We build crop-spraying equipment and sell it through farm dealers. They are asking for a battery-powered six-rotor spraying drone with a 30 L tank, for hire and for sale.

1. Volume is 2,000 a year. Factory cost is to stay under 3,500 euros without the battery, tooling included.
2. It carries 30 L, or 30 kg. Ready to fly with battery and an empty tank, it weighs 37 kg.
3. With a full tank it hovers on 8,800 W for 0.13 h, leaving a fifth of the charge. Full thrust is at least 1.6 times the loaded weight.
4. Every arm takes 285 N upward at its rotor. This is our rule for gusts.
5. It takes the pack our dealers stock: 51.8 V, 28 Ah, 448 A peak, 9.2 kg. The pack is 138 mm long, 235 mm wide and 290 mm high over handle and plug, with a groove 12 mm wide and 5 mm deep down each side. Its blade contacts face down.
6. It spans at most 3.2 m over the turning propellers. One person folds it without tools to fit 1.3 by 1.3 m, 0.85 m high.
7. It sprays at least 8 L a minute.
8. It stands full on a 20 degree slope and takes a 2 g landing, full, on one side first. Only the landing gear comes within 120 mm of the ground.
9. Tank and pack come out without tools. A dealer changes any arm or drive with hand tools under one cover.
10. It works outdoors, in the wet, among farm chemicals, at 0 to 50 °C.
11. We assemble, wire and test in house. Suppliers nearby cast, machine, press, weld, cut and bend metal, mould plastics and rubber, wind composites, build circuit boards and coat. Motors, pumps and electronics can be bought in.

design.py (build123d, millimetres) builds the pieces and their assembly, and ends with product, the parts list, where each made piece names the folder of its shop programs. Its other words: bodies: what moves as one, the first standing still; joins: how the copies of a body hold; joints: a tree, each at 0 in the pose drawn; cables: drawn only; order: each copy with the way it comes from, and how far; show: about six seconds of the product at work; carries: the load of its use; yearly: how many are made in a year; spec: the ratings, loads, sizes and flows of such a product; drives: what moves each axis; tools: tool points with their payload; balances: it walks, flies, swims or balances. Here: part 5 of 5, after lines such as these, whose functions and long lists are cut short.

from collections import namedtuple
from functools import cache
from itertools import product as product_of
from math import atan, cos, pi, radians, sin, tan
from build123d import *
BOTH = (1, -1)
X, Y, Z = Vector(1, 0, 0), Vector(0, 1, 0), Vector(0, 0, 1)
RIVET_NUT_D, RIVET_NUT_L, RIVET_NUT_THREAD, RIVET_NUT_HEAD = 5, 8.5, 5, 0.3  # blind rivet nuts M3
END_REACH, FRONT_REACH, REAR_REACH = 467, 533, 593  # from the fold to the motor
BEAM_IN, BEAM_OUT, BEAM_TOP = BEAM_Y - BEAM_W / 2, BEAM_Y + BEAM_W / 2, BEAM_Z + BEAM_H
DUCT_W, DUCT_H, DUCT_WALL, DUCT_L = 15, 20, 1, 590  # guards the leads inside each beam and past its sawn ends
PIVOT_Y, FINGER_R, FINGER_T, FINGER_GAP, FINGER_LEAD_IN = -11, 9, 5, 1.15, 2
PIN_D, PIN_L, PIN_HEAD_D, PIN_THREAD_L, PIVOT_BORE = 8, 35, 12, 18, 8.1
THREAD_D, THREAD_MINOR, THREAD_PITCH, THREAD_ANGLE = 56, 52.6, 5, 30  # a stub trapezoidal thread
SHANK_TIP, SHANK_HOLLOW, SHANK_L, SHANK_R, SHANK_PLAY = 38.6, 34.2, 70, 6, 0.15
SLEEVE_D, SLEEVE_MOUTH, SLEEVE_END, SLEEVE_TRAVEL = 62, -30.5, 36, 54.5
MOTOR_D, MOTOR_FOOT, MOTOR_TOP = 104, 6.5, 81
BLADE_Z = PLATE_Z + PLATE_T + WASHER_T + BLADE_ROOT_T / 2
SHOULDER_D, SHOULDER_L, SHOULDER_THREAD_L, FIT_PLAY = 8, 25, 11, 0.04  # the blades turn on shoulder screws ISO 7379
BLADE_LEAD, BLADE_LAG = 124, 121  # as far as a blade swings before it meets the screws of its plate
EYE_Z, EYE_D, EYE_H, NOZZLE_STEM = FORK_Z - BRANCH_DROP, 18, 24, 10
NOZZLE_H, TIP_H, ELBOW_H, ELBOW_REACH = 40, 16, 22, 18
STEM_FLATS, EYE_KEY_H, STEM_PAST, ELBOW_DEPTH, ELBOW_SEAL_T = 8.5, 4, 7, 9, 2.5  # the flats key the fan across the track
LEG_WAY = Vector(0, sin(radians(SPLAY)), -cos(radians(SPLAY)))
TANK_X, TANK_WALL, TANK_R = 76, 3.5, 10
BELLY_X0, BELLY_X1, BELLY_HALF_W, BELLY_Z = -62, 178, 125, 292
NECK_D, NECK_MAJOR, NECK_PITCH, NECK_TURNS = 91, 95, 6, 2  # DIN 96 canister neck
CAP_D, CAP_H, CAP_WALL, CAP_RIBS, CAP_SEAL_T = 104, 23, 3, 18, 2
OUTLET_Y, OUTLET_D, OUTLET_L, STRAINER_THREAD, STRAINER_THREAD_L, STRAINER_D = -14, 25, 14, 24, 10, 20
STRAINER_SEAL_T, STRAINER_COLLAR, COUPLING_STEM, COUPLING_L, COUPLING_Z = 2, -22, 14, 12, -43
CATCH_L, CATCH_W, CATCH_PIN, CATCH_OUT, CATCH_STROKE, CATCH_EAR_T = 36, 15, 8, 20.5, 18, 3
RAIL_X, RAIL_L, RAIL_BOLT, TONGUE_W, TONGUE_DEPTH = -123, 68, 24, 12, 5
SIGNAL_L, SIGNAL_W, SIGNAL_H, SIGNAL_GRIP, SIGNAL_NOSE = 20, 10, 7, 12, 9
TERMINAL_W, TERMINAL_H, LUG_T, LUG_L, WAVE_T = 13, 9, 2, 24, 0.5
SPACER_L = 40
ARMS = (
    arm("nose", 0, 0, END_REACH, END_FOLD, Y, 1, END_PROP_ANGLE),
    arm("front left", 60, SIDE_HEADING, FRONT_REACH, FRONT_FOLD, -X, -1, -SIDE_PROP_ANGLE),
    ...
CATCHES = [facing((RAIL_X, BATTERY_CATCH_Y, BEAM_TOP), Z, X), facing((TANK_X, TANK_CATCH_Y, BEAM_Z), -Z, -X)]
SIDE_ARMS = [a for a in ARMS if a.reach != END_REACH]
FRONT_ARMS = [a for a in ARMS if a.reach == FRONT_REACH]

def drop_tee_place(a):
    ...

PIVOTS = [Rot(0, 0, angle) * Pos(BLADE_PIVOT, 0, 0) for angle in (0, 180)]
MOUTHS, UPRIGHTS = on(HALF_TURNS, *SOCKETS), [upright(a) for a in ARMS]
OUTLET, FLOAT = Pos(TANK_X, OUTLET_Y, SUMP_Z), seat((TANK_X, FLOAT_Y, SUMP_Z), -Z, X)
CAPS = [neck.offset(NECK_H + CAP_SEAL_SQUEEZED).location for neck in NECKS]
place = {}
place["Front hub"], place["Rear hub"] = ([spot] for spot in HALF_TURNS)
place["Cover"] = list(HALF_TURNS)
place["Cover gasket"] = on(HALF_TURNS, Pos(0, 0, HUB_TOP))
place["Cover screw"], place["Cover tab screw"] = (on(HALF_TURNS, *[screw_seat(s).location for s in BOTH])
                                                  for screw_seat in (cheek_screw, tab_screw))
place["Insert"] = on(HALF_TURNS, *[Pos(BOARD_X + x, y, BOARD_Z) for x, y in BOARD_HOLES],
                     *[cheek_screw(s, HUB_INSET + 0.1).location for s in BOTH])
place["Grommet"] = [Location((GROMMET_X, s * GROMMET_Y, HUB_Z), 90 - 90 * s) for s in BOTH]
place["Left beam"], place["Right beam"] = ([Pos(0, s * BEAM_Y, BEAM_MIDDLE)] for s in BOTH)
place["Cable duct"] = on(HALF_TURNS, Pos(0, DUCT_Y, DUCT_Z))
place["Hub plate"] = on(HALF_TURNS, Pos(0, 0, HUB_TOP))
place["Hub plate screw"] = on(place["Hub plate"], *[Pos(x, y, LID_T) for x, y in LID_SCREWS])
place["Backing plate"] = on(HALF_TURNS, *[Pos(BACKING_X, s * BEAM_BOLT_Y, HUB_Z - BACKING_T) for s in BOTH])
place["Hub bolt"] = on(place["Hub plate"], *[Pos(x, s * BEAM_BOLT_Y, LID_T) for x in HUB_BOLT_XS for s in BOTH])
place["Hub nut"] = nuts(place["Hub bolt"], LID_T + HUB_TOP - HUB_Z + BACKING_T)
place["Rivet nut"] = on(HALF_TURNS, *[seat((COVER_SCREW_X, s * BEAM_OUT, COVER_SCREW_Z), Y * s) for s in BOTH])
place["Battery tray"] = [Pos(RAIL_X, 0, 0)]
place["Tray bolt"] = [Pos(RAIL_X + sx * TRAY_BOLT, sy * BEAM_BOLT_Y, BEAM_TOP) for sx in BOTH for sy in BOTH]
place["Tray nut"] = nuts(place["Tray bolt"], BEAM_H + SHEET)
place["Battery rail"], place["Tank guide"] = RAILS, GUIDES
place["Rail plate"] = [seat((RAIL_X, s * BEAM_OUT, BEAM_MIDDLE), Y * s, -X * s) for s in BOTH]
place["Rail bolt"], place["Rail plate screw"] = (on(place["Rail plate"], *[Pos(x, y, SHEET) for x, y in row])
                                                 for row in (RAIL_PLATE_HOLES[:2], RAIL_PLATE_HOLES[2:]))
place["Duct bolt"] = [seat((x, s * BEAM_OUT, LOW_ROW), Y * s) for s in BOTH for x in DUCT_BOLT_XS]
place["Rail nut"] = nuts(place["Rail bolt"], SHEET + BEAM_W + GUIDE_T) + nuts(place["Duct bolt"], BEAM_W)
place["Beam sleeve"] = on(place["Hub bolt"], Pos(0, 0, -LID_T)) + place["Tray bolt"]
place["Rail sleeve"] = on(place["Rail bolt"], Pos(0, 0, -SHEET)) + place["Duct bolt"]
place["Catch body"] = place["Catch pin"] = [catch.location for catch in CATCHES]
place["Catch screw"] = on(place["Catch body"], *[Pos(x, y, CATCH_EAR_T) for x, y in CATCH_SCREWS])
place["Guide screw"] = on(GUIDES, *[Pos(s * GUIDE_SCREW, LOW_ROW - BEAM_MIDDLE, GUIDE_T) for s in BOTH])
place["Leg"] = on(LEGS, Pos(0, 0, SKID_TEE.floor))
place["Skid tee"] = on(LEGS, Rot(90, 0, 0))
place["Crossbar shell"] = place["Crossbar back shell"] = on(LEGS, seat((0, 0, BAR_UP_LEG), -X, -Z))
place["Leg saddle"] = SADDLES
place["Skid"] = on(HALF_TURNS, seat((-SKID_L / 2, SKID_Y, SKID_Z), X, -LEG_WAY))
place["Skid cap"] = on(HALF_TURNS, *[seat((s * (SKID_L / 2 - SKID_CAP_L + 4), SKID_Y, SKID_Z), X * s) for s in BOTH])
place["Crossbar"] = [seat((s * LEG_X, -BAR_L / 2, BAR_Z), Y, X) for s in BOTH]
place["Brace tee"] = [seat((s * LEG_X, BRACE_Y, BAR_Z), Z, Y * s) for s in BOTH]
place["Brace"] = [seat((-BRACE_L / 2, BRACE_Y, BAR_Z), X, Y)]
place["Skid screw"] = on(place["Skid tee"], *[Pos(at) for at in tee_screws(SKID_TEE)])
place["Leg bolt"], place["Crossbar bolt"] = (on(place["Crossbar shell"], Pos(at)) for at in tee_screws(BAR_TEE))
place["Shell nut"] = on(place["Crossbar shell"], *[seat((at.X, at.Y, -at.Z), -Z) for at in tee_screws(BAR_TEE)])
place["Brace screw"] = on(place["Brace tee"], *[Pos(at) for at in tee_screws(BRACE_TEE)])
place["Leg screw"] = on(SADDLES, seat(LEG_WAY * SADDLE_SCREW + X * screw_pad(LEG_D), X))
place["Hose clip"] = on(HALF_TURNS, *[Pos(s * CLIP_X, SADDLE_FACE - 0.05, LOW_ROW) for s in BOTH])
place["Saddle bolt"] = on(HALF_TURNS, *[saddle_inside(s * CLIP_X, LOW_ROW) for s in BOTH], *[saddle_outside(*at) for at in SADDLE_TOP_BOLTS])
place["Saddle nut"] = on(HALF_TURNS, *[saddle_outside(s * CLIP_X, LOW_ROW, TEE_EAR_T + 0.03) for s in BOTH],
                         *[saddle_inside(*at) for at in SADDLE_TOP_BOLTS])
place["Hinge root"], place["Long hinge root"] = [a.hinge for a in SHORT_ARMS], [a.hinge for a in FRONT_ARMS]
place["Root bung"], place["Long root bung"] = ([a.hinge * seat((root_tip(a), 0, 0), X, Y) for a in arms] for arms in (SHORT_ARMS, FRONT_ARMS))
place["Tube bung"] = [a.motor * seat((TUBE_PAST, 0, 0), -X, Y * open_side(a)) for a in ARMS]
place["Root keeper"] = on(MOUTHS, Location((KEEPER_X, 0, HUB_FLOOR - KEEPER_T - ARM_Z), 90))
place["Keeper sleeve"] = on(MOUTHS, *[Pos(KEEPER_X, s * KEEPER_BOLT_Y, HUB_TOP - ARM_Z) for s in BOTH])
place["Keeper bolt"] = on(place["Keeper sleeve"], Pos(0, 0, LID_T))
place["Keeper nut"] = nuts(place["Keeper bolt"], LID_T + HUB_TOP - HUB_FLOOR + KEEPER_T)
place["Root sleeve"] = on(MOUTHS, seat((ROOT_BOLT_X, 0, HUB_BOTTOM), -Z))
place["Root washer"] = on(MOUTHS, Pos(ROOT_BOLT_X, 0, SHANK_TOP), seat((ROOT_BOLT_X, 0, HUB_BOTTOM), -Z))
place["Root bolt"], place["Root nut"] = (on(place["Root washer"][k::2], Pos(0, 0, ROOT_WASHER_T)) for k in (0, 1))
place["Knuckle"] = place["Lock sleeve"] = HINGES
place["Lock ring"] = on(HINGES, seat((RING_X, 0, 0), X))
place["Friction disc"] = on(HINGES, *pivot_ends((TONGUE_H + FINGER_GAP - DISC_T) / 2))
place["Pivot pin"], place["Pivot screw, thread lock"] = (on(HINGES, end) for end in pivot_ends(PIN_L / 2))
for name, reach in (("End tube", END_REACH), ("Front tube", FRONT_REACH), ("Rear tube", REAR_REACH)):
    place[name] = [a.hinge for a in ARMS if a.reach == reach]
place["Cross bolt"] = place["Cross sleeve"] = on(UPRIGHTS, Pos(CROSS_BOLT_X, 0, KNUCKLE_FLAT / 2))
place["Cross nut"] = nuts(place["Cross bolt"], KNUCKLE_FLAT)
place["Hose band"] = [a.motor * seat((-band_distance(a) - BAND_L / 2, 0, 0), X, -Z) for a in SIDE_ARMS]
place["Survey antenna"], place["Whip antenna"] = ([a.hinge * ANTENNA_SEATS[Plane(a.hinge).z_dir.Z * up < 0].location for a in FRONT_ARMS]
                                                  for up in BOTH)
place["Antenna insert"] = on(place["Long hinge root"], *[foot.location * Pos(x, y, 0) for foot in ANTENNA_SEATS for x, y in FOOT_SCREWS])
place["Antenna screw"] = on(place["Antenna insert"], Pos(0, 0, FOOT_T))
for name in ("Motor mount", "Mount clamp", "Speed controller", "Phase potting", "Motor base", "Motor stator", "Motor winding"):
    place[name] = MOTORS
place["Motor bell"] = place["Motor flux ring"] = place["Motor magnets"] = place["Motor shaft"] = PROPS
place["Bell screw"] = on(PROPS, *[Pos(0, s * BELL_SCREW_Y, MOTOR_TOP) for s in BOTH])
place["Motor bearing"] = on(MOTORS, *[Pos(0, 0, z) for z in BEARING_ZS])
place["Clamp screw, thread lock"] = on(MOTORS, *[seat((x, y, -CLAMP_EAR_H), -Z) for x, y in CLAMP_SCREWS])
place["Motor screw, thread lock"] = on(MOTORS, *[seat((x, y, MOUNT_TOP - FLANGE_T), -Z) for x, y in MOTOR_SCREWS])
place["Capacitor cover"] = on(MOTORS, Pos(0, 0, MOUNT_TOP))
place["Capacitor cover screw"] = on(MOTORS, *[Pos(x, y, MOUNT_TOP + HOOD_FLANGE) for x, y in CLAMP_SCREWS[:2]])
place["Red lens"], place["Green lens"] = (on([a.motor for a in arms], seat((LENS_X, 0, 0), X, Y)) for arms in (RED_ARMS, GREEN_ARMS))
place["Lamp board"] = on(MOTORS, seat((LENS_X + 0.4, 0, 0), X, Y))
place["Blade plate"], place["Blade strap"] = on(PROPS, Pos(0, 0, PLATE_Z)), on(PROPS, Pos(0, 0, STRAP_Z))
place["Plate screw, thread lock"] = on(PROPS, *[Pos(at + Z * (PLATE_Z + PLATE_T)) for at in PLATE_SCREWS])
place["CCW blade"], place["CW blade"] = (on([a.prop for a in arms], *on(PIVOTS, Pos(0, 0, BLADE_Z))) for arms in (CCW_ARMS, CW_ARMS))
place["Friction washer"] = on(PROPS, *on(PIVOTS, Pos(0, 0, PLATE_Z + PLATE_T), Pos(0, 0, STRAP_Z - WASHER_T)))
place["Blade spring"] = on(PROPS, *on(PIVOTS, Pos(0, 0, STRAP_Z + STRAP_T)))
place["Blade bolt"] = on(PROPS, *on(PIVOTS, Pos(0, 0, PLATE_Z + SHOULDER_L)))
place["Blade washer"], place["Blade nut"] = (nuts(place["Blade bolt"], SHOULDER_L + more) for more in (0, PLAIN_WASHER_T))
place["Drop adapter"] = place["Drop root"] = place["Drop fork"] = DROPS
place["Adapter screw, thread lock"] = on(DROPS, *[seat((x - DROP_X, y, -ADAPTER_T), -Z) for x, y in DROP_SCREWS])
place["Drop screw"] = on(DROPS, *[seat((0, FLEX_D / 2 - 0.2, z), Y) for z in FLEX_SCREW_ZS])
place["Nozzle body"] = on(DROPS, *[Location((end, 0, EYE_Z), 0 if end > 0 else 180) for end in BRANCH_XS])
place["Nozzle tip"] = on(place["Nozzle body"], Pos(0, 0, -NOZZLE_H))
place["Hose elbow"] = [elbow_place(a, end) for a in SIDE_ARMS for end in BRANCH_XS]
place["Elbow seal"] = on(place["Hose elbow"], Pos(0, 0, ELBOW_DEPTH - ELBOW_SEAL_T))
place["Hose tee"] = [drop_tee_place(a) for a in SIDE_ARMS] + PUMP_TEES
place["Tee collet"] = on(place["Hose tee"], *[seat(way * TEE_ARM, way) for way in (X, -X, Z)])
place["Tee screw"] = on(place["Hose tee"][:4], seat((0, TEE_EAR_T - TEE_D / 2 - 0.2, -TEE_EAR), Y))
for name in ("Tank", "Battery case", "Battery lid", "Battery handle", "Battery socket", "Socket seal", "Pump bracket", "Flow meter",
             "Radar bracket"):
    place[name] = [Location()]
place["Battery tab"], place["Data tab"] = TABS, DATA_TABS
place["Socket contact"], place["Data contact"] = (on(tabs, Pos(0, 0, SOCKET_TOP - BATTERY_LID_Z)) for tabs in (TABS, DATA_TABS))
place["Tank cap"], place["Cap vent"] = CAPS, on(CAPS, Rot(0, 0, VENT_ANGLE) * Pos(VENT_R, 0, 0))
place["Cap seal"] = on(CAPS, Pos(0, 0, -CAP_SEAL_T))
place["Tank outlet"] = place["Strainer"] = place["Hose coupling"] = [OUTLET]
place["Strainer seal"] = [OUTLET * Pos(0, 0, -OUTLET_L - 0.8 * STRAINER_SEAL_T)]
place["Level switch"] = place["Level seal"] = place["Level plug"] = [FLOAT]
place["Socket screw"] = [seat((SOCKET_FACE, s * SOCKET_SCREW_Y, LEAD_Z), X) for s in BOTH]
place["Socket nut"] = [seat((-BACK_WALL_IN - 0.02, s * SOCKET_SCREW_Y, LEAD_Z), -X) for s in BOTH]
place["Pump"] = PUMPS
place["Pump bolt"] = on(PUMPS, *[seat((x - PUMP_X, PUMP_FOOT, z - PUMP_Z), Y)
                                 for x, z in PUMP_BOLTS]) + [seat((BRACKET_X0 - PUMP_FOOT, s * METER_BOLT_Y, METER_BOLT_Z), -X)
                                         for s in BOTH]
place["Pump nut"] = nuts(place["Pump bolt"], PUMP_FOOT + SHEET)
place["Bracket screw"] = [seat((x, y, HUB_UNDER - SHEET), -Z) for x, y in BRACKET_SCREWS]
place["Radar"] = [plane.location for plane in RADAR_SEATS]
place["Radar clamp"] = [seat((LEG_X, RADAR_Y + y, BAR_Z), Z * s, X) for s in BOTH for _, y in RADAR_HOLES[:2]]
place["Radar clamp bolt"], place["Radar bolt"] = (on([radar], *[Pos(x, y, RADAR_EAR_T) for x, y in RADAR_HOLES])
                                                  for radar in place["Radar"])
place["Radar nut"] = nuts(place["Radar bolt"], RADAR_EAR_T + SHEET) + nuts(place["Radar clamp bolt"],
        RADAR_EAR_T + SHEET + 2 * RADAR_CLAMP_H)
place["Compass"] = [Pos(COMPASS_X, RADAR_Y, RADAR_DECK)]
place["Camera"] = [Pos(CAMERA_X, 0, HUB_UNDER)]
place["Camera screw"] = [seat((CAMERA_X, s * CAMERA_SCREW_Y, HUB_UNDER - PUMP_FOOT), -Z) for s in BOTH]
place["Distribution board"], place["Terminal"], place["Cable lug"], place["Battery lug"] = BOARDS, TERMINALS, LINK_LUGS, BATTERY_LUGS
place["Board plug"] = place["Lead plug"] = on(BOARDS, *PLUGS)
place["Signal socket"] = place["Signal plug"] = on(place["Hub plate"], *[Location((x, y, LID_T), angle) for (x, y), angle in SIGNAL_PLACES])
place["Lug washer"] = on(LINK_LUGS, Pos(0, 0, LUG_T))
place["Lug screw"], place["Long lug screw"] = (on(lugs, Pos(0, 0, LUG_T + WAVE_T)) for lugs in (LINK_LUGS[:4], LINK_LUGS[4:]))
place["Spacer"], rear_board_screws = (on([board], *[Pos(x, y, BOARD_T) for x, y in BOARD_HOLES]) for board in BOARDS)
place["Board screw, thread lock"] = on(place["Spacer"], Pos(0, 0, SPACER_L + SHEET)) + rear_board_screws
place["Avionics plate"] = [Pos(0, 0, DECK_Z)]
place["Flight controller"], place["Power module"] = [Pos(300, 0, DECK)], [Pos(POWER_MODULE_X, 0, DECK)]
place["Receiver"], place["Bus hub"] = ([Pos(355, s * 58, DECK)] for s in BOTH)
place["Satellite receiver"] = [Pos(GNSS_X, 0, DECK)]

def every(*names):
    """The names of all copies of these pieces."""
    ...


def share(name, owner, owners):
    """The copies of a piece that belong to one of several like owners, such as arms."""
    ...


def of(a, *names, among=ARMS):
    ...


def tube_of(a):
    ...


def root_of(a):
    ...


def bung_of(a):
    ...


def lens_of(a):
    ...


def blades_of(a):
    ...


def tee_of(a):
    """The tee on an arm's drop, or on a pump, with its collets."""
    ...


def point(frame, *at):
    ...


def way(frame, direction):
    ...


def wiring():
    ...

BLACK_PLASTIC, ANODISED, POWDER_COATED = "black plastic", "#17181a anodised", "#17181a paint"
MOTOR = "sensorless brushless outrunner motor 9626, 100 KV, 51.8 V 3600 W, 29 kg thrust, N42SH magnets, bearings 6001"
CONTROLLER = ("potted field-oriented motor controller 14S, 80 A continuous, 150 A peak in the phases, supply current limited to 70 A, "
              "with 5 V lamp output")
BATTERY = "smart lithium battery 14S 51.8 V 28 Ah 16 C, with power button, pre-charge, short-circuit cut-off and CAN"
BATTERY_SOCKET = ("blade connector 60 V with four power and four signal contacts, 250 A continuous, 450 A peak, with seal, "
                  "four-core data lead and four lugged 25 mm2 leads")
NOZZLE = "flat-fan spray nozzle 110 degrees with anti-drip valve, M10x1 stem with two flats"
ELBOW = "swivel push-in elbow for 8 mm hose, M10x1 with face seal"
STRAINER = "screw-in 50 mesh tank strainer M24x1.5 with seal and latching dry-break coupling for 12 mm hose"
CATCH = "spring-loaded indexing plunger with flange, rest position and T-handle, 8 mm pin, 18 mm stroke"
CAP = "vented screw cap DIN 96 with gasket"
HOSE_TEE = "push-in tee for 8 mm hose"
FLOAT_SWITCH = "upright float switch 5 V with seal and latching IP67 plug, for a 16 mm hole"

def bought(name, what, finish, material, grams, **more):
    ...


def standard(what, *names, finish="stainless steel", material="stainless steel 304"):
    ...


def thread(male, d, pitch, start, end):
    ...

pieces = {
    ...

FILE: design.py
    **bought("Bell screw", MOTOR, "stainless steel", "stainless steel", 0.7),
    **bought("Speed controller", CONTROLLER, BLACK_PLASTIC, "epoxy", 150),
    **bought("Phase potting", "two-part epoxy potting compound, 5 ml", BLACK_PLASTIC, "epoxy", 7),
    **bought("CCW blade", "folding propeller blade 36 x 12 in, CCW, with 8 mm bush", "#45484e plastic", "carbon fibre", 125),
    **bought("CW blade", "folding propeller blade 36 x 12 in, CW, with 8 mm bush", "#45484e plastic", "carbon fibre", 125),
    **bought("Friction washer", "friction washer 8.2 x 26 x 0.5", BLACK_PLASTIC, "acetal (POM)", 0.3),
    **bought("Blade bolt", "shoulder screw ISO 7379, 8 x 25, M6, class 12.9, zinc flake", "zinc steel", "alloy steel 42CrMo4", 17,
             threads=[thread(True, 6, 1, (0, 0, -SHOULDER_L), (0, 0, -SHOULDER_L - SHOULDER_THREAD_L))]),
    **bought("Nozzle body", NOZZLE, BLACK_PLASTIC, "acetal (POM)", 34,
             threads=[thread(True, NOZZLE_STEM, 1, (0, 0, EYE_H - 2), (0, 0, EYE_H + STEM_PAST))]),
    **bought("Nozzle tip", NOZZLE, "#e8b820 plastic", "acetal (POM)", 7),
    **bought("Hose elbow", ELBOW, BLACK_PLASTIC, "acetal (POM)", 9,
             threads=[thread(False, NOZZLE_STEM, 1, (0, 0, 0), (0, 0, ELBOW_DEPTH))]),
    **bought("Elbow seal", ELBOW, "black rubber", "rubber EPDM", 0.2),
    **bought("Hose tee", HOSE_TEE, BLACK_PLASTIC, "acetal (POM)", 12),
    **bought("Tee collet", HOSE_TEE, "#1f5fd0 plastic", "acetal (POM)", 0.5),
    **bought("Hose clip", "P-clip for 8 mm hose", "white plastic", "PA6", 2),
    **bought("Grommet", "split sealing grommet for five leads, for an 18 mm hole", "black rubber", "rubber EPDM", 2),
    **bought("Cable duct", "mini trunking 20 x 15 with clip-on lid, cut to 590", BLACK_PLASTIC, "PVC", 54),
    **bought("Catch body", CATCH, "blackened steel", "zinc", 48), **bought("Catch pin", CATCH, "stainless steel", "stainless steel 304", 30),
    **bought("Tank cap", CAP, BLACK_PLASTIC, "PP", 38), **bought("Cap seal", CAP, "black rubber", "rubber EPDM", 6),
    **bought("Cap vent", CAP, "white plastic", "silicone", 0.7),
    **bought("Tank outlet", "spin-weld tank boss M24x1.5", BLACK_PLASTIC, "HDPE", 8,
             threads=[thread(False, STRAINER_THREAD, 1.5, (0, 0, -OUTLET_L), (0, 0, STRAINER_THREAD_L - OUTLET_L))]),
    **bought("Strainer", STRAINER, BLACK_PLASTIC, "PP", 18,
             threads=[thread(True, STRAINER_THREAD, 1.5, (0, 0, -OUTLET_L), (0, 0, STRAINER_THREAD_L - OUTLET_L - 1))]),
    **bought("Strainer seal", STRAINER, "black rubber", "rubber EPDM", 0.7), **bought("Hose coupling", STRAINER, BLACK_PLASTIC, "PP", 16),
    **bought("Level plug", FLOAT_SWITCH, BLACK_PLASTIC, "PA6", 6),
    **bought("Level switch", FLOAT_SWITCH, BLACK_PLASTIC, "PP", 14), **bought("Level seal", FLOAT_SWITCH, "black rubber", "rubber EPDM", 2),
    **bought("Battery case", BATTERY, "#5a5c58 plastic", "PC", 8800), **bought("Battery lid", BATTERY, "#c4c6cc plastic", "PC", 360),
    **bought("Battery handle", BATTERY, BLACK_PLASTIC, "PC", 40),
    **bought("Battery tab", BATTERY, "gold", "copper", 10), **bought("Data tab", BATTERY, "gold", "copper", 1),
    **bought("Battery socket", BATTERY_SOCKET, BLACK_PLASTIC, "PA6-GF30 V0", 240),
    **bought("Socket contact", BATTERY_SOCKET, "gold", "beryllium copper", 4, flexible=True),
    **bought("Data contact", BATTERY_SOCKET, "gold", "beryllium copper", 0.7, flexible=True),
    **bought("Socket seal", BATTERY_SOCKET, "black rubber", "rubber EPDM", 4), **bought("Battery lug", BATTERY_SOCKET, "tin", "copper", 9),
    **bought("Pump", "brushless diaphragm pump 44 to 61 V 150 W, 5 L/min, IP67", BLACK_PLASTIC, "PA6-GF30", 388),
    **bought("Flow meter", "two-channel flow meter 5 V", BLACK_PLASTIC, "PA6-GF30", 110),
    **bought("Radar", "24 GHz radar module, CAN, 12 V 2 W", BLACK_PLASTIC, "PC", 95),
    **bought("Camera", "forward camera with floodlights 12 V 6 W", BLACK_PLASTIC, "aluminium", 85),
    **bought("Survey antenna", "helical RTK antenna with four-hole foot", BLACK_PLASTIC, "ASA", 27),
    **bought("Whip antenna", "2.4 GHz whip antenna with four-hole foot", BLACK_PLASTIC, "ASA", 11),
    **bought("Flight controller", "agricultural flight controller with gyroscopes, accelerometers and barometer, 5 V 3 W", ANODISED,
             "aluminium", 87),
    **bought("Power module", "power module 60 V to 12 V and 5 V, 25 W, fused", ANODISED, "aluminium", 41),
    **bought("Receiver", "2.4 GHz radio receiver and video link 12 V 4 W", ANODISED, "aluminium", 45),
    **bought("Bus hub", "CAN hub board in a case, 12 V 1 W", BLACK_PLASTIC, "ABS", 30),
    **bought("Satellite receiver", "GNSS and RTK receiver 5 V 1 W", BLACK_PLASTIC, "ABS", 45),
    **bought("Compass", "potted three-axis compass module, CAN, 12 V 0.3 W, IP67", BLACK_PLASTIC, "PC", 12),
    **bought("Board plug", "keyed two-pole board plug with 6 mm pins, 60 A continuous, 120 A burst", "yellow plastic", "PA6", 14),
    **bought("Lead plug", "keyed two-pole lead socket for 6 mm pins, 60 A continuous, 120 A burst", "yellow plastic", "PA6", 12),
    **bought("Signal socket", "sealed three-way latching socket 3 A with adhesive foot", "white plastic", "PA6", 2),
    **bought("Signal plug", "sealed three-way latching plug 3 A", "white plastic", "PA6", 1.5),
    **bought("Terminal", "M6 solder screw terminal, 25 pins, 250 A", "tin", "brass", 11,
             threads=[thread(False, 6, 1, (0, 0, 0), (0, 0, TERMINAL_H))]),
    **bought("Cable lug", "crimp lug 16 mm2, M6", "tin", "copper", 9),
    **bought("Spacer", "hexagon spacer M3 x 40, male and female", "brass", "brass", 8,
             threads=[thread(True, 3, 0.5, (0, 0, 0), (0, 0, -7)), thread(False, 3, 0.5, (0, 0, SPACER_L), (0, 0, SPACER_L - 10))]),
    **bought("Beam sleeve", "spacer tube 8 x 5.3 x 43", "aluminium", "aluminium", 3.3),
    **bought("Root sleeve", "spacer tube 8 x 5.3 x 43", "aluminium", "aluminium", 3.3),
    **bought("Keeper sleeve", "spacer tube 8 x 5.3 x 45", "aluminium", "aluminium", 3.4),
    **bought("Cross sleeve", "spacer tube 8 x 6.2, cut to 45.8", "stainless steel", "stainless steel 304", 7),
    **bought("Root washer", "penny washer 5.3 x 30 x 1.5", "stainless steel", "stainless steel 304", 8),
    **bought("Rail sleeve", "spacer tube 6 x 4.3 x 26", "aluminium", "aluminium", 1),
    **bought("Rivet nut", "knurled blind rivet nut M3 with reduced head, for a 5 mm hole", "aluminium", "aluminium", 0.3,
             threads=[thread(False, 3, 0.5, (0, 0, RIVET_NUT_THREAD - RIVET_NUT_L), (0, 0, -RIVET_NUT_L))]),
    **bought("Pivot pin", "barrel bolt 8 x 35 with round head, tapped M6", "stainless steel", "stainless steel 304", 12,
             threads=[thread(False, 6, 1, (0, 0, -PIN_L), (0, 0, PIN_THREAD_L - PIN_L))]),
    **bought("Friction disc", "self-adhesive rubber washer 8.2 x 18 x 1.5, 60 Shore A", "black rubber", "rubber EPDM", 0.4),
    **standard("DIN137 M6", "Lug washer", material="stainless spring steel 301"),
    **bought("Blade spring", "three disc springs DIN 2093 C 16 in series, 16 x 8.2 x 0.4, 2.7 high when free", "stainless steel",
             "stainless spring steel 301", 1.4),
    **standard("ISO7089 M6", "Blade washer"),
    "Insert": {"bought": "INSERT M3x6"}, "Antenna insert": {"bought": "INSERT M3x4"},
    "Lock ring": {"bought": "ORING 47x2", "material": "rubber EPDM"},
    **standard("ISO7380 M3x8", "Capacitor cover screw", "Adapter screw, thread lock", "Board screw, thread lock"),
    **standard("ISO7380 M3x10", "Cover screw"), **standard("ISO7380 M3x16", "Cover tab screw"),
    **standard("ISO7380 M4x45", "Rail bolt", "Saddle bolt"), **standard("ISO7380 M4x35", "Duct bolt"),
    **standard("ISO7380 M4x45", "Leg bolt", finish="blackened steel"),
    **standard("ISO7380 M4x35", "Crossbar bolt", finish="blackened steel"),
    **standard("ISO10511 M4", "Shell nut", finish="blackened steel"),
    **standard("ISO7380 M6x10", "Lug screw"), **standard("ISO7380 M6x12", "Long lug screw"),
    **standard("ISO7380 M6x16", "Pivot screw, thread lock"), **standard("ISO7380 M5x60", "Keeper bolt"),
    **standard("ISO7380 M5x55", "Root bolt"), **standard("ISO7380 M5x55", "Tray bolt", finish="blackened steel"),
    **standard("ISO7380 M6x55", "Cross bolt", finish="blackened steel"), **standard("ISO7040 M6", "Cross nut", finish="blackened steel"),
    **standard("ISO4762 M4x10", "Motor screw, thread lock"),
    **standard("ISO4762 M4x12", "Pump bolt", "Radar bolt"),
    **standard("ISO4762 M4x16", "Clamp screw, thread lock", "Plate screw, thread lock", "Socket screw"),
    **standard("ISO4762 M5x65", "Hub bolt", finish="zinc steel", material="alloy steel 42CrMo4"),  # class 12.9, zinc flake
    **standard("ISO10511 M4", "Rail nut", "Saddle nut", "Pump nut", "Radar nut", "Socket nut"),
    **standard("ISO7040 M5", "Hub nut", "Tray nut", "Root nut", "Keeper nut"), **standard("ISO7040 M6", "Blade nut"),
    **standard("TAPPING 4.2x9.5", "Guide screw", "Catch screw", "Skid screw", "Brace screw", "Leg screw", finish="blackened steel"),
    **standard("TAPPING 4.2x9.5", "Rail plate screw"), **standard("TAPPING 4.2x13", "Tee screw", finish="blackened steel"),
    **standard("TAPPING 4.2x16", "Hub plate screw", "Bracket screw", "Camera screw"), **standard("ISO4762 M4x40", "Radar clamp bolt"),
    **standard("TAPPING 2.9x22", "Drop screw", finish="blackened steel"), **standard("ISO7380 M3x6", "Antenna screw"),
}

FIXED_MOTOR, TURNING_MOTOR = ("Motor base", "Motor stator", "Motor winding", "Motor bearing"), ("Motor bell", "Bell screw", "Motor magnets",
        "Motor flux ring", "Motor shaft")
UNLOCKED = 360 * SLEEVE_TRAVEL / THREAD_PITCH
HUBS = every("Front hub", "Rear hub")
bodies = {"frame": HUBS, "tank": every("Tank", "Tank outlet", "Strainer", "Strainer seal", "Level switch", "Level seal"),
          "battery": every("Battery case", "Battery lid", "Battery handle", "Battery tab", "Data tab"),
          "hose coupling": every("Hose coupling"), "level plug": every("Level plug"),
          "battery catch": ["Catch pin-1"], "tank catch": ["Catch pin-2"]}
UNPLUGGED = 15
joints = [{"name": "tank lift", "type": "slide", "on": "frame", "moves": "tank", "at": [TANK_X, 0, BEAM_TOP], "axis": Z, "range": [0, 440],
           "comes_out": True, "after": {"tank catch": CATCH_STROKE, "hose coupling": UNPLUGGED, "level plug": UNPLUGGED},
           "holds_by": ["Catch pin-2", "Tank-1"]},
          {"name": "battery lift", "type": "slide", "on": "frame", "moves": "battery", "at": [RAIL_X, 0, BEAM_TOP], "axis": Z,
           "range": [0, 280], "comes_out": True, "after": {"battery catch": CATCH_STROKE}, "holds_by": ["Catch pin-1", "Battery case-1"]}]

joints += [{"name": name, "type": "slide", "on": "frame", "moves": name, "at": point(catch, 0, 0, CATCH_W / 2), "axis": Y,
            "range": [0, CATCH_STROKE], "holds_by": [f"Catch body-{k}", f"Catch pin-{k}"]}
           for k, (name, catch) in enumerate(zip(("battery catch", "tank catch"), place["Catch body"]), 1)]
joints += [{"name": name, "type": "slide", "on": "tank", "moves": name, "at": spot.position, "axis": -Z, "range": [0, UNPLUGGED],
            "comes_out": True, "holds_by": [socket, *bodies[name]]}
           for name, spot, socket in (("hose coupling", OUTLET, "Strainer-1"), ("level plug", FLOAT, "Level switch-1"))]
joins, drives = [], []


def parked(a):
    """The rotor's angle at which its blade plate lies across the arm, so that both blades fold back along it."""
    return (Plane(a.prop).x_dir.get_signed_angle(Plane(a.motor).y_dir, Z) + 90) % 180 - 90


def blades_back(a):
    first = 1 if way(a.prop * Rot(0, 0, parked(a)), Y).dot(way(a.motor, X)) < 0 else -1
    return {f"{a.name} blade 1": 88 * first, f"{a.name} blade 2": -88 * first}


def ready(a):
    """What is done before an arm folds."""
    return {a.name + " lock": UNLOCKED, a.name + " rotor": parked(a), **blades_back(a)}


def stowed(a):
    """The front side arms lie outside the rear ones."""
    return a.fold - 12 if a.reach == FRONT_REACH else a.fold


MAKES_ROOM = {"nose": ARMS[1], "tail": ARMS[2]}  # the end arms fold to the left, where these side arms stood
for a in ARMS:
    n = a.name
    bodies[n + " arm"] = [tube_of(a), lens_of(a),
                          *of(a, "Knuckle", "Pivot pin", "Pivot screw, thread lock", "Cross sleeve",
                              "Cross bolt", "Cross nut", "Tube bung", "Motor mount", "Mount clamp", "Phase potting",
                              "Clamp screw, thread lock", "Speed controller", "Capacitor cover", "Capacitor cover screw", "Lamp board",
                              "Motor screw, thread lock", *FIXED_MOTOR),
                          *of(a, "Hose band", "Drop adapter", "Adapter screw, thread lock", "Drop root", "Drop fork", "Drop screw",
                              "Nozzle body", "Nozzle tip", "Hose elbow", "Elbow seal", "Tee screw", among=SIDE_ARMS), *tee_of(a)]
    bodies[n + " lock"] = of(a, "Lock sleeve", "Lock ring")
    bodies[n + " rotor"] = of(a, *TURNING_MOTOR, "Blade plate", "Plate screw, thread lock", "Friction washer", "Blade strap", "Blade bolt",
                              "Blade spring", "Blade washer", "Blade nut")
    first = {MAKES_ROOM[n].name + " fold": stowed(MAKES_ROOM[n]), **ready(MAKES_ROOM[n])} if n in MAKES_ROOM else {}
    # The sleeve holds the arm open by drawing the knuckle against the root.
    # Its thread lets go after four and a half turns, and it slides the rest of its way
    joints += [
        {"name": n + " fold", "type": "hinge", "on": "frame", "moves": n + " arm", "at": point(a.hinge, 0, PIVOT_Y, 0),
         "axis": way(a.hinge, -Z), "range": [0, a.fold],
         "after": {**first, **ready(a)}, "holds_by": [of(a, "Friction disc")[0], *of(a, "Knuckle")]},
        {"name": n + " lock", "type": "screw", "on": n + " arm", "moves": n + " lock", "at": a.hinge.position, "axis": way(a.hinge, X),
         "pitch": THREAD_PITCH, "range": [0, UNLOCKED], "holds_by": of(a, "Lock ring", "Knuckle")},
        {"name": n + " rotor", "type": "hinge", "on": n + " arm", "moves": n + " rotor", "at": point(a.motor, 0, 0, MOTOR_TOP), "axis": Z}]
    for k, (blade, pivot) in enumerate(zip(blades_of(a), PIVOTS)):
        bodies[f"{n} blade {k + 1}"] = [blade]
        joints.append({"name": f"{n} blade {k + 1}", "type": "hinge", "on": n + " rotor", "moves": f"{n} blade {k + 1}",
                       "at": point(a.prop * pivot, 0, 0, BLADE_Z), "axis": Z, "range": sorted((a.spin * BLADE_LEAD, -a.spin * BLADE_LAG)),
                       "holds_by": [of(a, "Friction washer")[2 * k], blade]})
    drives.append({"joint": n + " rotor", "by": of(a, "Motor stator", "Motor magnets"), "rated": 4.5, "peak": 8, "speed": 4200 * 6,
                   "brake": False})
    joins.append([*of(a, "Lock ring", "Lock sleeve"), "press"])  # squeezed into its groove
    # The controller is potted in the mount
    joins += [[tube_of(a), *of(a, "Knuckle"), "glue"], [tube_of(a), *of(a, "Motor mount"), "clamp"],
              [tube_of(a), *of(a, "Mount clamp"), "clamp"],
              [*of(a, "Speed controller", "Motor mount"), "glue"], [*of(a, "Lamp board"), lens_of(a), "glue"],
              [*of(a, "Phase potting", "Speed controller"), "glue"], *[[disc, root_of(a), "glue"] for disc in of(a, "Friction disc")],
              [bung_of(a), root_of(a), "press"], [*of(a, "Tube bung"), tube_of(a), "press"],
              *[[insert, root_of(a), "press"] for insert in of(a, "Antenna insert", among=FRONT_ARMS)],
              *[[band, tube_of(a), "press"] for band in of(a, "Hose band", among=SIDE_ARMS)]]

for k, (side, cap) in enumerate(zip(("left", "right"), CAPS), 1):
    bodies[side + " cap"] = [f"Tank cap-{k}", f"Cap seal-{k}", f"Cap vent-{k}"]
    joints.append({"name": side + " cap", "type": "screw", "on": "tank", "moves": side + " cap", "at": cap.position, "axis": way(cap, Z),
                   "pitch": NECK_PITCH, "range": [0, 360 * CAP_H / NECK_PITCH], "comes_out": True})
    joins += [[f"Cover gasket-{k}", HUBS[k - 1], "glue"], [f"Hose tee-{k + 4}", f"Pump-{k}", "press"]]  # the tee's collet grips the pump's stem
    board = f"Distribution board-{k}"
    for piece, base, how in (("Insert", HUBS[k - 1], "press"), ("Skid cap", f"Skid-{k}", "press"), ("Board plug", board, "solder"),
                             ("Terminal", board, "solder")):
        joins += [[copy, base, how] for copy in share(piece, k, (1, 2))]
joins += [[grommet, HUBS[0], "snap"] for grommet in every("Grommet")]
# Gap-filling epoxy holds each leg in its two drafted sockets; the screws only locate it
joins += [[leg, socket, "glue"] for name in ("Leg saddle", "Skid tee") for leg, socket in zip(every("Leg"), every(name))]
joins += [[lead, plug, "press"] for lead, plug in zip(every("Lead plug"), every("Board plug"))]  # held by their sprung contacts
joins += [[plug, socket, "press"] for plug, socket in zip(every("Signal plug"), every("Signal socket"))]  # held by seal and latch
joins += [[socket, f"Hub plate-{k}", "glue"] for k in (1, 2) for socket in share("Signal socket", k, (1, 2))]
MODULES = every("Flight controller", "Power module", "Receiver", "Bus hub", "Satellite receiver")
joins += [[unit, "Avionics plate-1", "glue"] for unit in MODULES] + [["Compass-1", "Radar bracket-1", "glue"]]  # on pads of foam tape
joins += [["Tank outlet-1", "Tank-1", "weld"], ["Level seal-1", "Tank-1", "press"]]
# The bought pack comes screwed shut, with a hinged handle
joins += [["Battery lid-1", "Battery case-1", "weld"], ["Battery handle-1", "Battery lid-1", "press"]]


def spot_of(copy):
    name, _, number = copy.rpartition("-")
    return place[name][int(number) - 1]


def put(what, source=None, travel=60):
    return [{"put": list(what), **({"from": source, "travel": travel} if source is not None else {})}]


def fit(what, travel=25, source=Z):
    """Steps for copies that each come in along an axis of their own, those that share a direction together."""
    ways = {}
    for copy in what:
        ways.setdefault(tuple(round(c, 5) + 0 for c in way(spot_of(copy), source)), []).append(copy)
    return [step for direction, alike in ways.items() for step in put(alike, direction, travel)]


def group(name, steps, source, travel):
    return [{"group": name, "steps": steps}, *put(["@" + name], source, travel)]


def trestle(k, legs):
    """A crossbar with its two legs and their saddles."""
    parts = lambda name: [copy for leg in legs for copy in share(name, leg, range(4))]
    steps = put([f"Crossbar-{k}"]) + put([f"Brace tee-{k}"], Y, 140) + fit(parts("Crossbar back shell"), 25, -Z) + fit(parts("Leg"), 25,
            -X) + fit(parts("Crossbar shell"), 25)
    steps += fit(parts("Leg bolt") + parts("Crossbar bolt"), 50) + fit(parts("Shell nut"), 15) + fit(parts("Leg saddle"), 50, -LEG_WAY)
    return steps + fit(parts("Leg screw") + [f"Brace screw-{2 * k - 1}"], 12)


def arm_steps(a):
    n, out = a.name, way(a.hinge, X)
    hinge = put([root_of(a)]) + fit(of(a, "Antenna insert", among=FRONT_ARMS), 10) + put(of(a, "Friction disc"), out, 20) + put(of(a, "Knuckle"), out, 20)
    hinge += fit(of(a, "Pivot pin", "Pivot screw, thread lock"), 45)
    hinge += [{"group": n + " sleeve", "steps": put(of(a, "Lock sleeve")) + put(of(a, "Lock ring"), out, 10)},
              {"put": [f"@{n} sleeve"], "from": out, "travel": 145, "lead": THREAD_PITCH, "at": a.hinge.position}]
    hinge += put([tube_of(a)], out, 90) + fit(of(a, "Cross sleeve"), 50) + fit(of(a, "Cross bolt"), 60) + fit(of(a, "Cross nut"), 15)
    hinge += fit(of(a, "Hose band", among=SIDE_ARMS), 480) + fit([bung_of(a), *of(a, "Tube bung")], 12, -Z)
    drive = put(of(a, "Motor mount")) + put(of(a, "Speed controller"), Z, 20) + put(of(a, *FIXED_MOTOR, *TURNING_MOTOR), Z, 30)
    drive += fit(of(a, "Motor screw, thread lock"), 12) + [{"put": of(a, "Phase potting"), "in_place": "poured"}]
    drive += put(of(a, "Capacitor cover"), Z, 25) + fit(of(a, "Capacitor cover screw"), 12)
    lamp = put([lens_of(a)]) + put(of(a, "Lamp board"), -out, 10)
    return (group(n + " hinge", hinge, out, SHANK_L + 10) + group(n + " drive", drive, Z, 30) + group(n + " lamp", lamp, -Z, 30)
            + put(of(a, "Mount clamp"), -Z, 30) + fit(of(a, "Clamp screw, thread lock"), 20))


def drop_steps(a):
    parts = lambda name: of(a, name, among=SIDE_ARMS)
    steps = put(parts("Drop fork"))
    for nozzle in zip(parts("Nozzle body"), parts("Nozzle tip")):
        steps += put(nozzle, -Z, 40)
    steps += put(parts("Hose elbow") + parts("Elbow seal"), Z, 15) + put(tee_of(a), way(drop_tee_place(a), Y), 20) + fit(parts("Tee screw"),
            15) + put(parts("Drop root"), Z, 30)
    return put(parts("Drop adapter"), -Z, 15) + fit(parts("Adapter screw, thread lock"), 10) + group(a.name + " drop", steps, -Z,
            30) + fit(parts("Drop screw"), 22)


def propeller_steps(a):
    washers = of(a, "Friction washer")
    steps = put(of(a, "Blade plate")) + put(washers[::2], Z, 10) + put(blades_of(a), Z, 20) + put(washers[1::2], Z,
            10) + put(of(a, "Blade strap"), Z, 10)
    steps += fit(of(a, "Blade spring"), 5) + fit(of(a, "Blade bolt"), 40) + fit(of(a, "Blade washer"), 12) + fit(of(a, "Blade nut"), 12)
    return group(a.name + " propeller", steps, Z, 20) + fit(of(a, "Plate screw, thread lock"), 35)


order = put(HUBS) + fit(every("Insert"), 10) + fit(every("Grommet"), 10, -Z)
for k, beam in enumerate(every("Left beam", "Right beam")):
    nuts_of_beam = [nut for nut in every("Rivet nut") if spot_of(nut).position.Y * BOTH[k] > 0]
    duct = f"Cable duct-{k + 1}"  # it comes with the link, throttle and data leads laid in, and its adhesive back is pressed on the beam's wall
    joins += [[nut, beam, "crimp"] for nut in nuts_of_beam] + [[duct, beam, "glue"]]
    order += group(f"beam {k + 1}", put([beam]) + fit(nuts_of_beam, 12) + put([duct], X, DUCT_L), Z, 60)
order += fit(every("Beam sleeve", "Rail sleeve"), 50) + fit(every("Hub plate"), 10) + fit(every("Hub plate screw"), 20)
order += fit(every("Hub bolt"), 70) + fit(every("Backing plate"), 20, -Z) + fit(every("Hub nut"), 15)
order += fit(every("Battery rail", "Tank guide", "Rail plate"), 15) + fit(every("Rail bolt", "Duct bolt"), 50) + fit(every("Rail nut"), 25)
order += fit(every("Guide screw", "Rail plate screw"), 12)
order += put(every("Battery tray"), -Z, 30) + fit(every("Tray bolt"), 60) + fit(every("Tray nut"), 15)
for k, catch in enumerate(CATCHES, 1):
    order += put([f"Catch body-{k}", f"Catch pin-{k}"], catch.z_dir, 20)
order += fit(every("Catch screw"), 12)
gear = trestle(1, (0, 3)) + put(every("Brace"), -X, 40) + group("rear trestle", trestle(2, (1, 2)), -X,
        40) + fit(every("Brace screw")[1::2], 12)
gear += fit(every("Skid tee"), 45, -Y) + put(every("Skid"), X, 520) + fit(every("Skid screw"), 12) + fit(every("Skid cap"), 30)
obstacle_radar = put(every("Radar bracket")) + fit(["Radar-2"], 10) + fit(every("Radar bolt"), 15) + fit(every("Radar nut")[:4], 10)
obstacle_radar += fit(every("Compass"), 10)
gear += fit(every("Radar clamp"), 20) + group("obstacle radar", obstacle_radar, -Z, 30) + fit(["Radar-1"],
        10) + fit(every("Radar clamp bolt"), 45) + fit(every("Radar nut")[4:], 12)
order += group("landing gear", gear, -Z, 60) + fit(every("Hose clip"), 10, Y) + fit(every("Saddle bolt"), 50) + fit(every("Saddle nut"), 12)
for k in (1, 2):
    board = put([f"Distribution board-{k}"]) + put(share("Board plug", k, (1, 2)) + share("Terminal", k, (1, 2)), Z, 15)
    order += group(f"board {k}", board, Z, 50)
order += put(every("Battery socket", "Socket contact", "Data contact", "Socket seal", "Battery lug"), X, 75) + fit(every("Socket screw"), 18)
order += fit(every("Socket nut"), 10) + put(every("Spacer"), Z, 12) + fit(every("Board screw, thread lock")[4:], 12)
order += put(every("Cable lug"), Z, 30) + fit(every("Lug washer"), 5) + fit(every("Lug screw", "Long lug screw"), 14)
for a in ARMS:
    order += arm_steps(a)
order += [{"put": [copy], "path": [way(mouth, -X) * 60, Z * 60]} for copy, mouth in zip(every("Root washer")[::2], MOUTHS)]
order += fit(every("Root bolt"), 60) + fit(every("Root sleeve"), 50)
order += fit(every("Root washer")[1::2], 12) + fit(every("Root nut"), 15)
order += fit(every("Keeper bolt"), 65) + fit(every("Keeper sleeve"), 50, -Z) + fit(every("Root keeper"), 15, -Z) + fit(every("Keeper nut"), 15)
order += fit(every("Lead plug"), 11, X) + fit(every("Signal socket"), 10) + fit(every("Signal plug"), SIGNAL_NOSE + 1, X)
order += fit(every("Survey antenna", "Whip antenna"), 10) + fit(every("Antenna screw"), 12)
for a in SIDE_ARMS:
    order += drop_steps(a)
pumps = put(every("Pump bracket")) + fit(every("Pump"), 20, Y) + put(every("Flow meter"), -X, 20) + fit(every("Pump bolt"),
        15) + fit(every("Pump nut"), 10)
for s in BOTH:
    pumps += put(tee_of(s), Y * s, 20)
order += group("pumps", pumps, -Z, 30) + fit(every("Bracket screw"), 20) + put(every("Camera"), -Z, 20) + fit(every("Camera screw"), 20)
order += put(every("Avionics plate"), Z, 20) + fit(every("Board screw, thread lock")[:4], 12) + put(MODULES, Z,
        20) + put(every("Cover gasket"), Z, 10) + put(every("Cover"), Z, 100) + fit(every("Cover screw", "Cover tab screw"), 20)
for a in ARMS:
    order += propeller_steps(a)
tank = put(every("Tank")) + put(every("Tank outlet"), -Z, 20) + put(every("Strainer", "Strainer seal", "Hose coupling"), -Z, 60)
tank += fit(every("Level switch", "Level seal", "Level plug"), 65)
order += [{"group": "tank", "steps": tank}, {"put": ["@tank"], "from": Z, "travel": 500, "aside": {"Catch pin-2": Y * CATCH_STROKE}}]
for side, cap in zip(("left", "right"), CAPS):
    order.append({"put": bodies[side + " cap"], "from": way(cap, Z), "travel": CAP_H, "lead": NECK_PITCH, "at": cap.position})
order.append({"put": bodies["battery"], "from": Z, "travel": 300, "aside": {"Catch pin-1": Y * CATCH_STROKE}})

SPIN = 6 * 360
product = {
    "name": "Six-rotor crop-spraying drone, 30 L",
    "yearly": 2000,
    "pieces": pieces,
    "bodies": bodies,
    "joins": joins,
    "joints": joints,
    "drives": drives,
    "tools": [{"on": "Tank-1", "at": [TANK_X, 0, BEAM_TOP], "payload_kg": 30}],
    "balances": True,
    "carries": [{"on": ["Tank-1"], "newtons": 300}],
    # Rails. Each controller holds its supply to 70 A, the motor's 3600 W, at which a rotor lifts 200 N and the six 1.8 times the
    # loaded weight. The arms are built for the motor's listed 285 N, which leaves room for gusts.
    # 51.8 V, 175 A in a loaded hover and 427 A at the limit: battery (448 A), socket (450 A), and for each pole two 25 mm2 leads to two
    # terminals (250 A each) of the rear board. From their lugs two 16 mm2 leads a pole (108 A each) go on to the front board.
    # Each board carries its own three motors and outlets, 217 A at most. The pack's own switch pre-charges, and cuts a short circuit off.
    # Each motor, up to 33 A in hover on a low pack and 70 A for seconds: a plug of 60 A, two 10 AWG leads, its controller,
    # three phase leads; the controller feeds the lamp with 5 V, 0.2 A.
    # Pumps: 51.8 V, 3 A each, from fused outlets of the front board. Power module: 12 V and 5 V, 25 W, from the third outlet.
    # It has a lead for each user: 5 V, 0.9 A to the flight controller, which passes it on to flow meter, float switch and, through the
    # bus hub, satellite receiver; 12 V, 0.8 A to the receiver and its camera; 12 V, 0.5 A to the bus hub, its radars and the compass.
    # The flight controller sends throttle through a plug for each arm and speed to two pumps, and reads flow meter, float switch and
    # receiver; battery, radars, compass and satellite receiver hang on the CAN hub, the camera on the receiver.
    # The stop is the radio's disarm switch; the battery's button cuts the rail.
    "cables": wiring(),
    "order": order,
    "show": [
        {"light": True, "seconds": 0.3},
        {"move": {a.name + " rotor": a.spin * SPIN + parked(a) for a in ARMS}, "seconds": 3.5, "steady": True},
        {"move": {**{a.name + " lock": UNLOCKED for a in ARMS}, **{name: angle for a in ARMS for name, angle in blades_back(a).items()}},
         "seconds": 1},
        {"move": {a.name + " fold": a.fold for a in ARMS if a.reach == REAR_REACH}, "seconds": 1},
        {"move": {name: angle for a, s in zip(FRONT_ARMS, BOTH)
                  for name, angle in ((a.name + " fold", stowed(a)), (a.name + " rotor", a.spin * SPIN + parked(a) + 20 * s))},
         "seconds": 1},
        {"move": {a.name + " fold": a.fold for a in ARMS if a.reach == END_REACH}, "seconds": 1},
    ],
    "spec": {"grams": 37000,
             "volts": 51.8, "watts": 8800, "run_hours": 0.13, "rpm": 4200, "use": "outdoor, wet", "celsius": [0, 50],
             "flows": [{"of": "water", "bar": 0.05, "in": [TANK_X + 30, 0, BELLY_Z], "out": point(OUTLET, 26, 0, COUPLING_Z), "bore": 1},
                       {"of": "water", "bar": 4, "in": point(place["Nozzle body"][0], 0, 0, EYE_H),
                        "out": point(place["Nozzle tip"][0], 0, 0, 2 - TIP_H), "bore": 1}],
             "loads": [{"on": copy, "newtons": 285, "way": [0, 0, 1]} for copy in ("Motor mount-1", "Motor mount-2", "Motor mount-3")]},
}
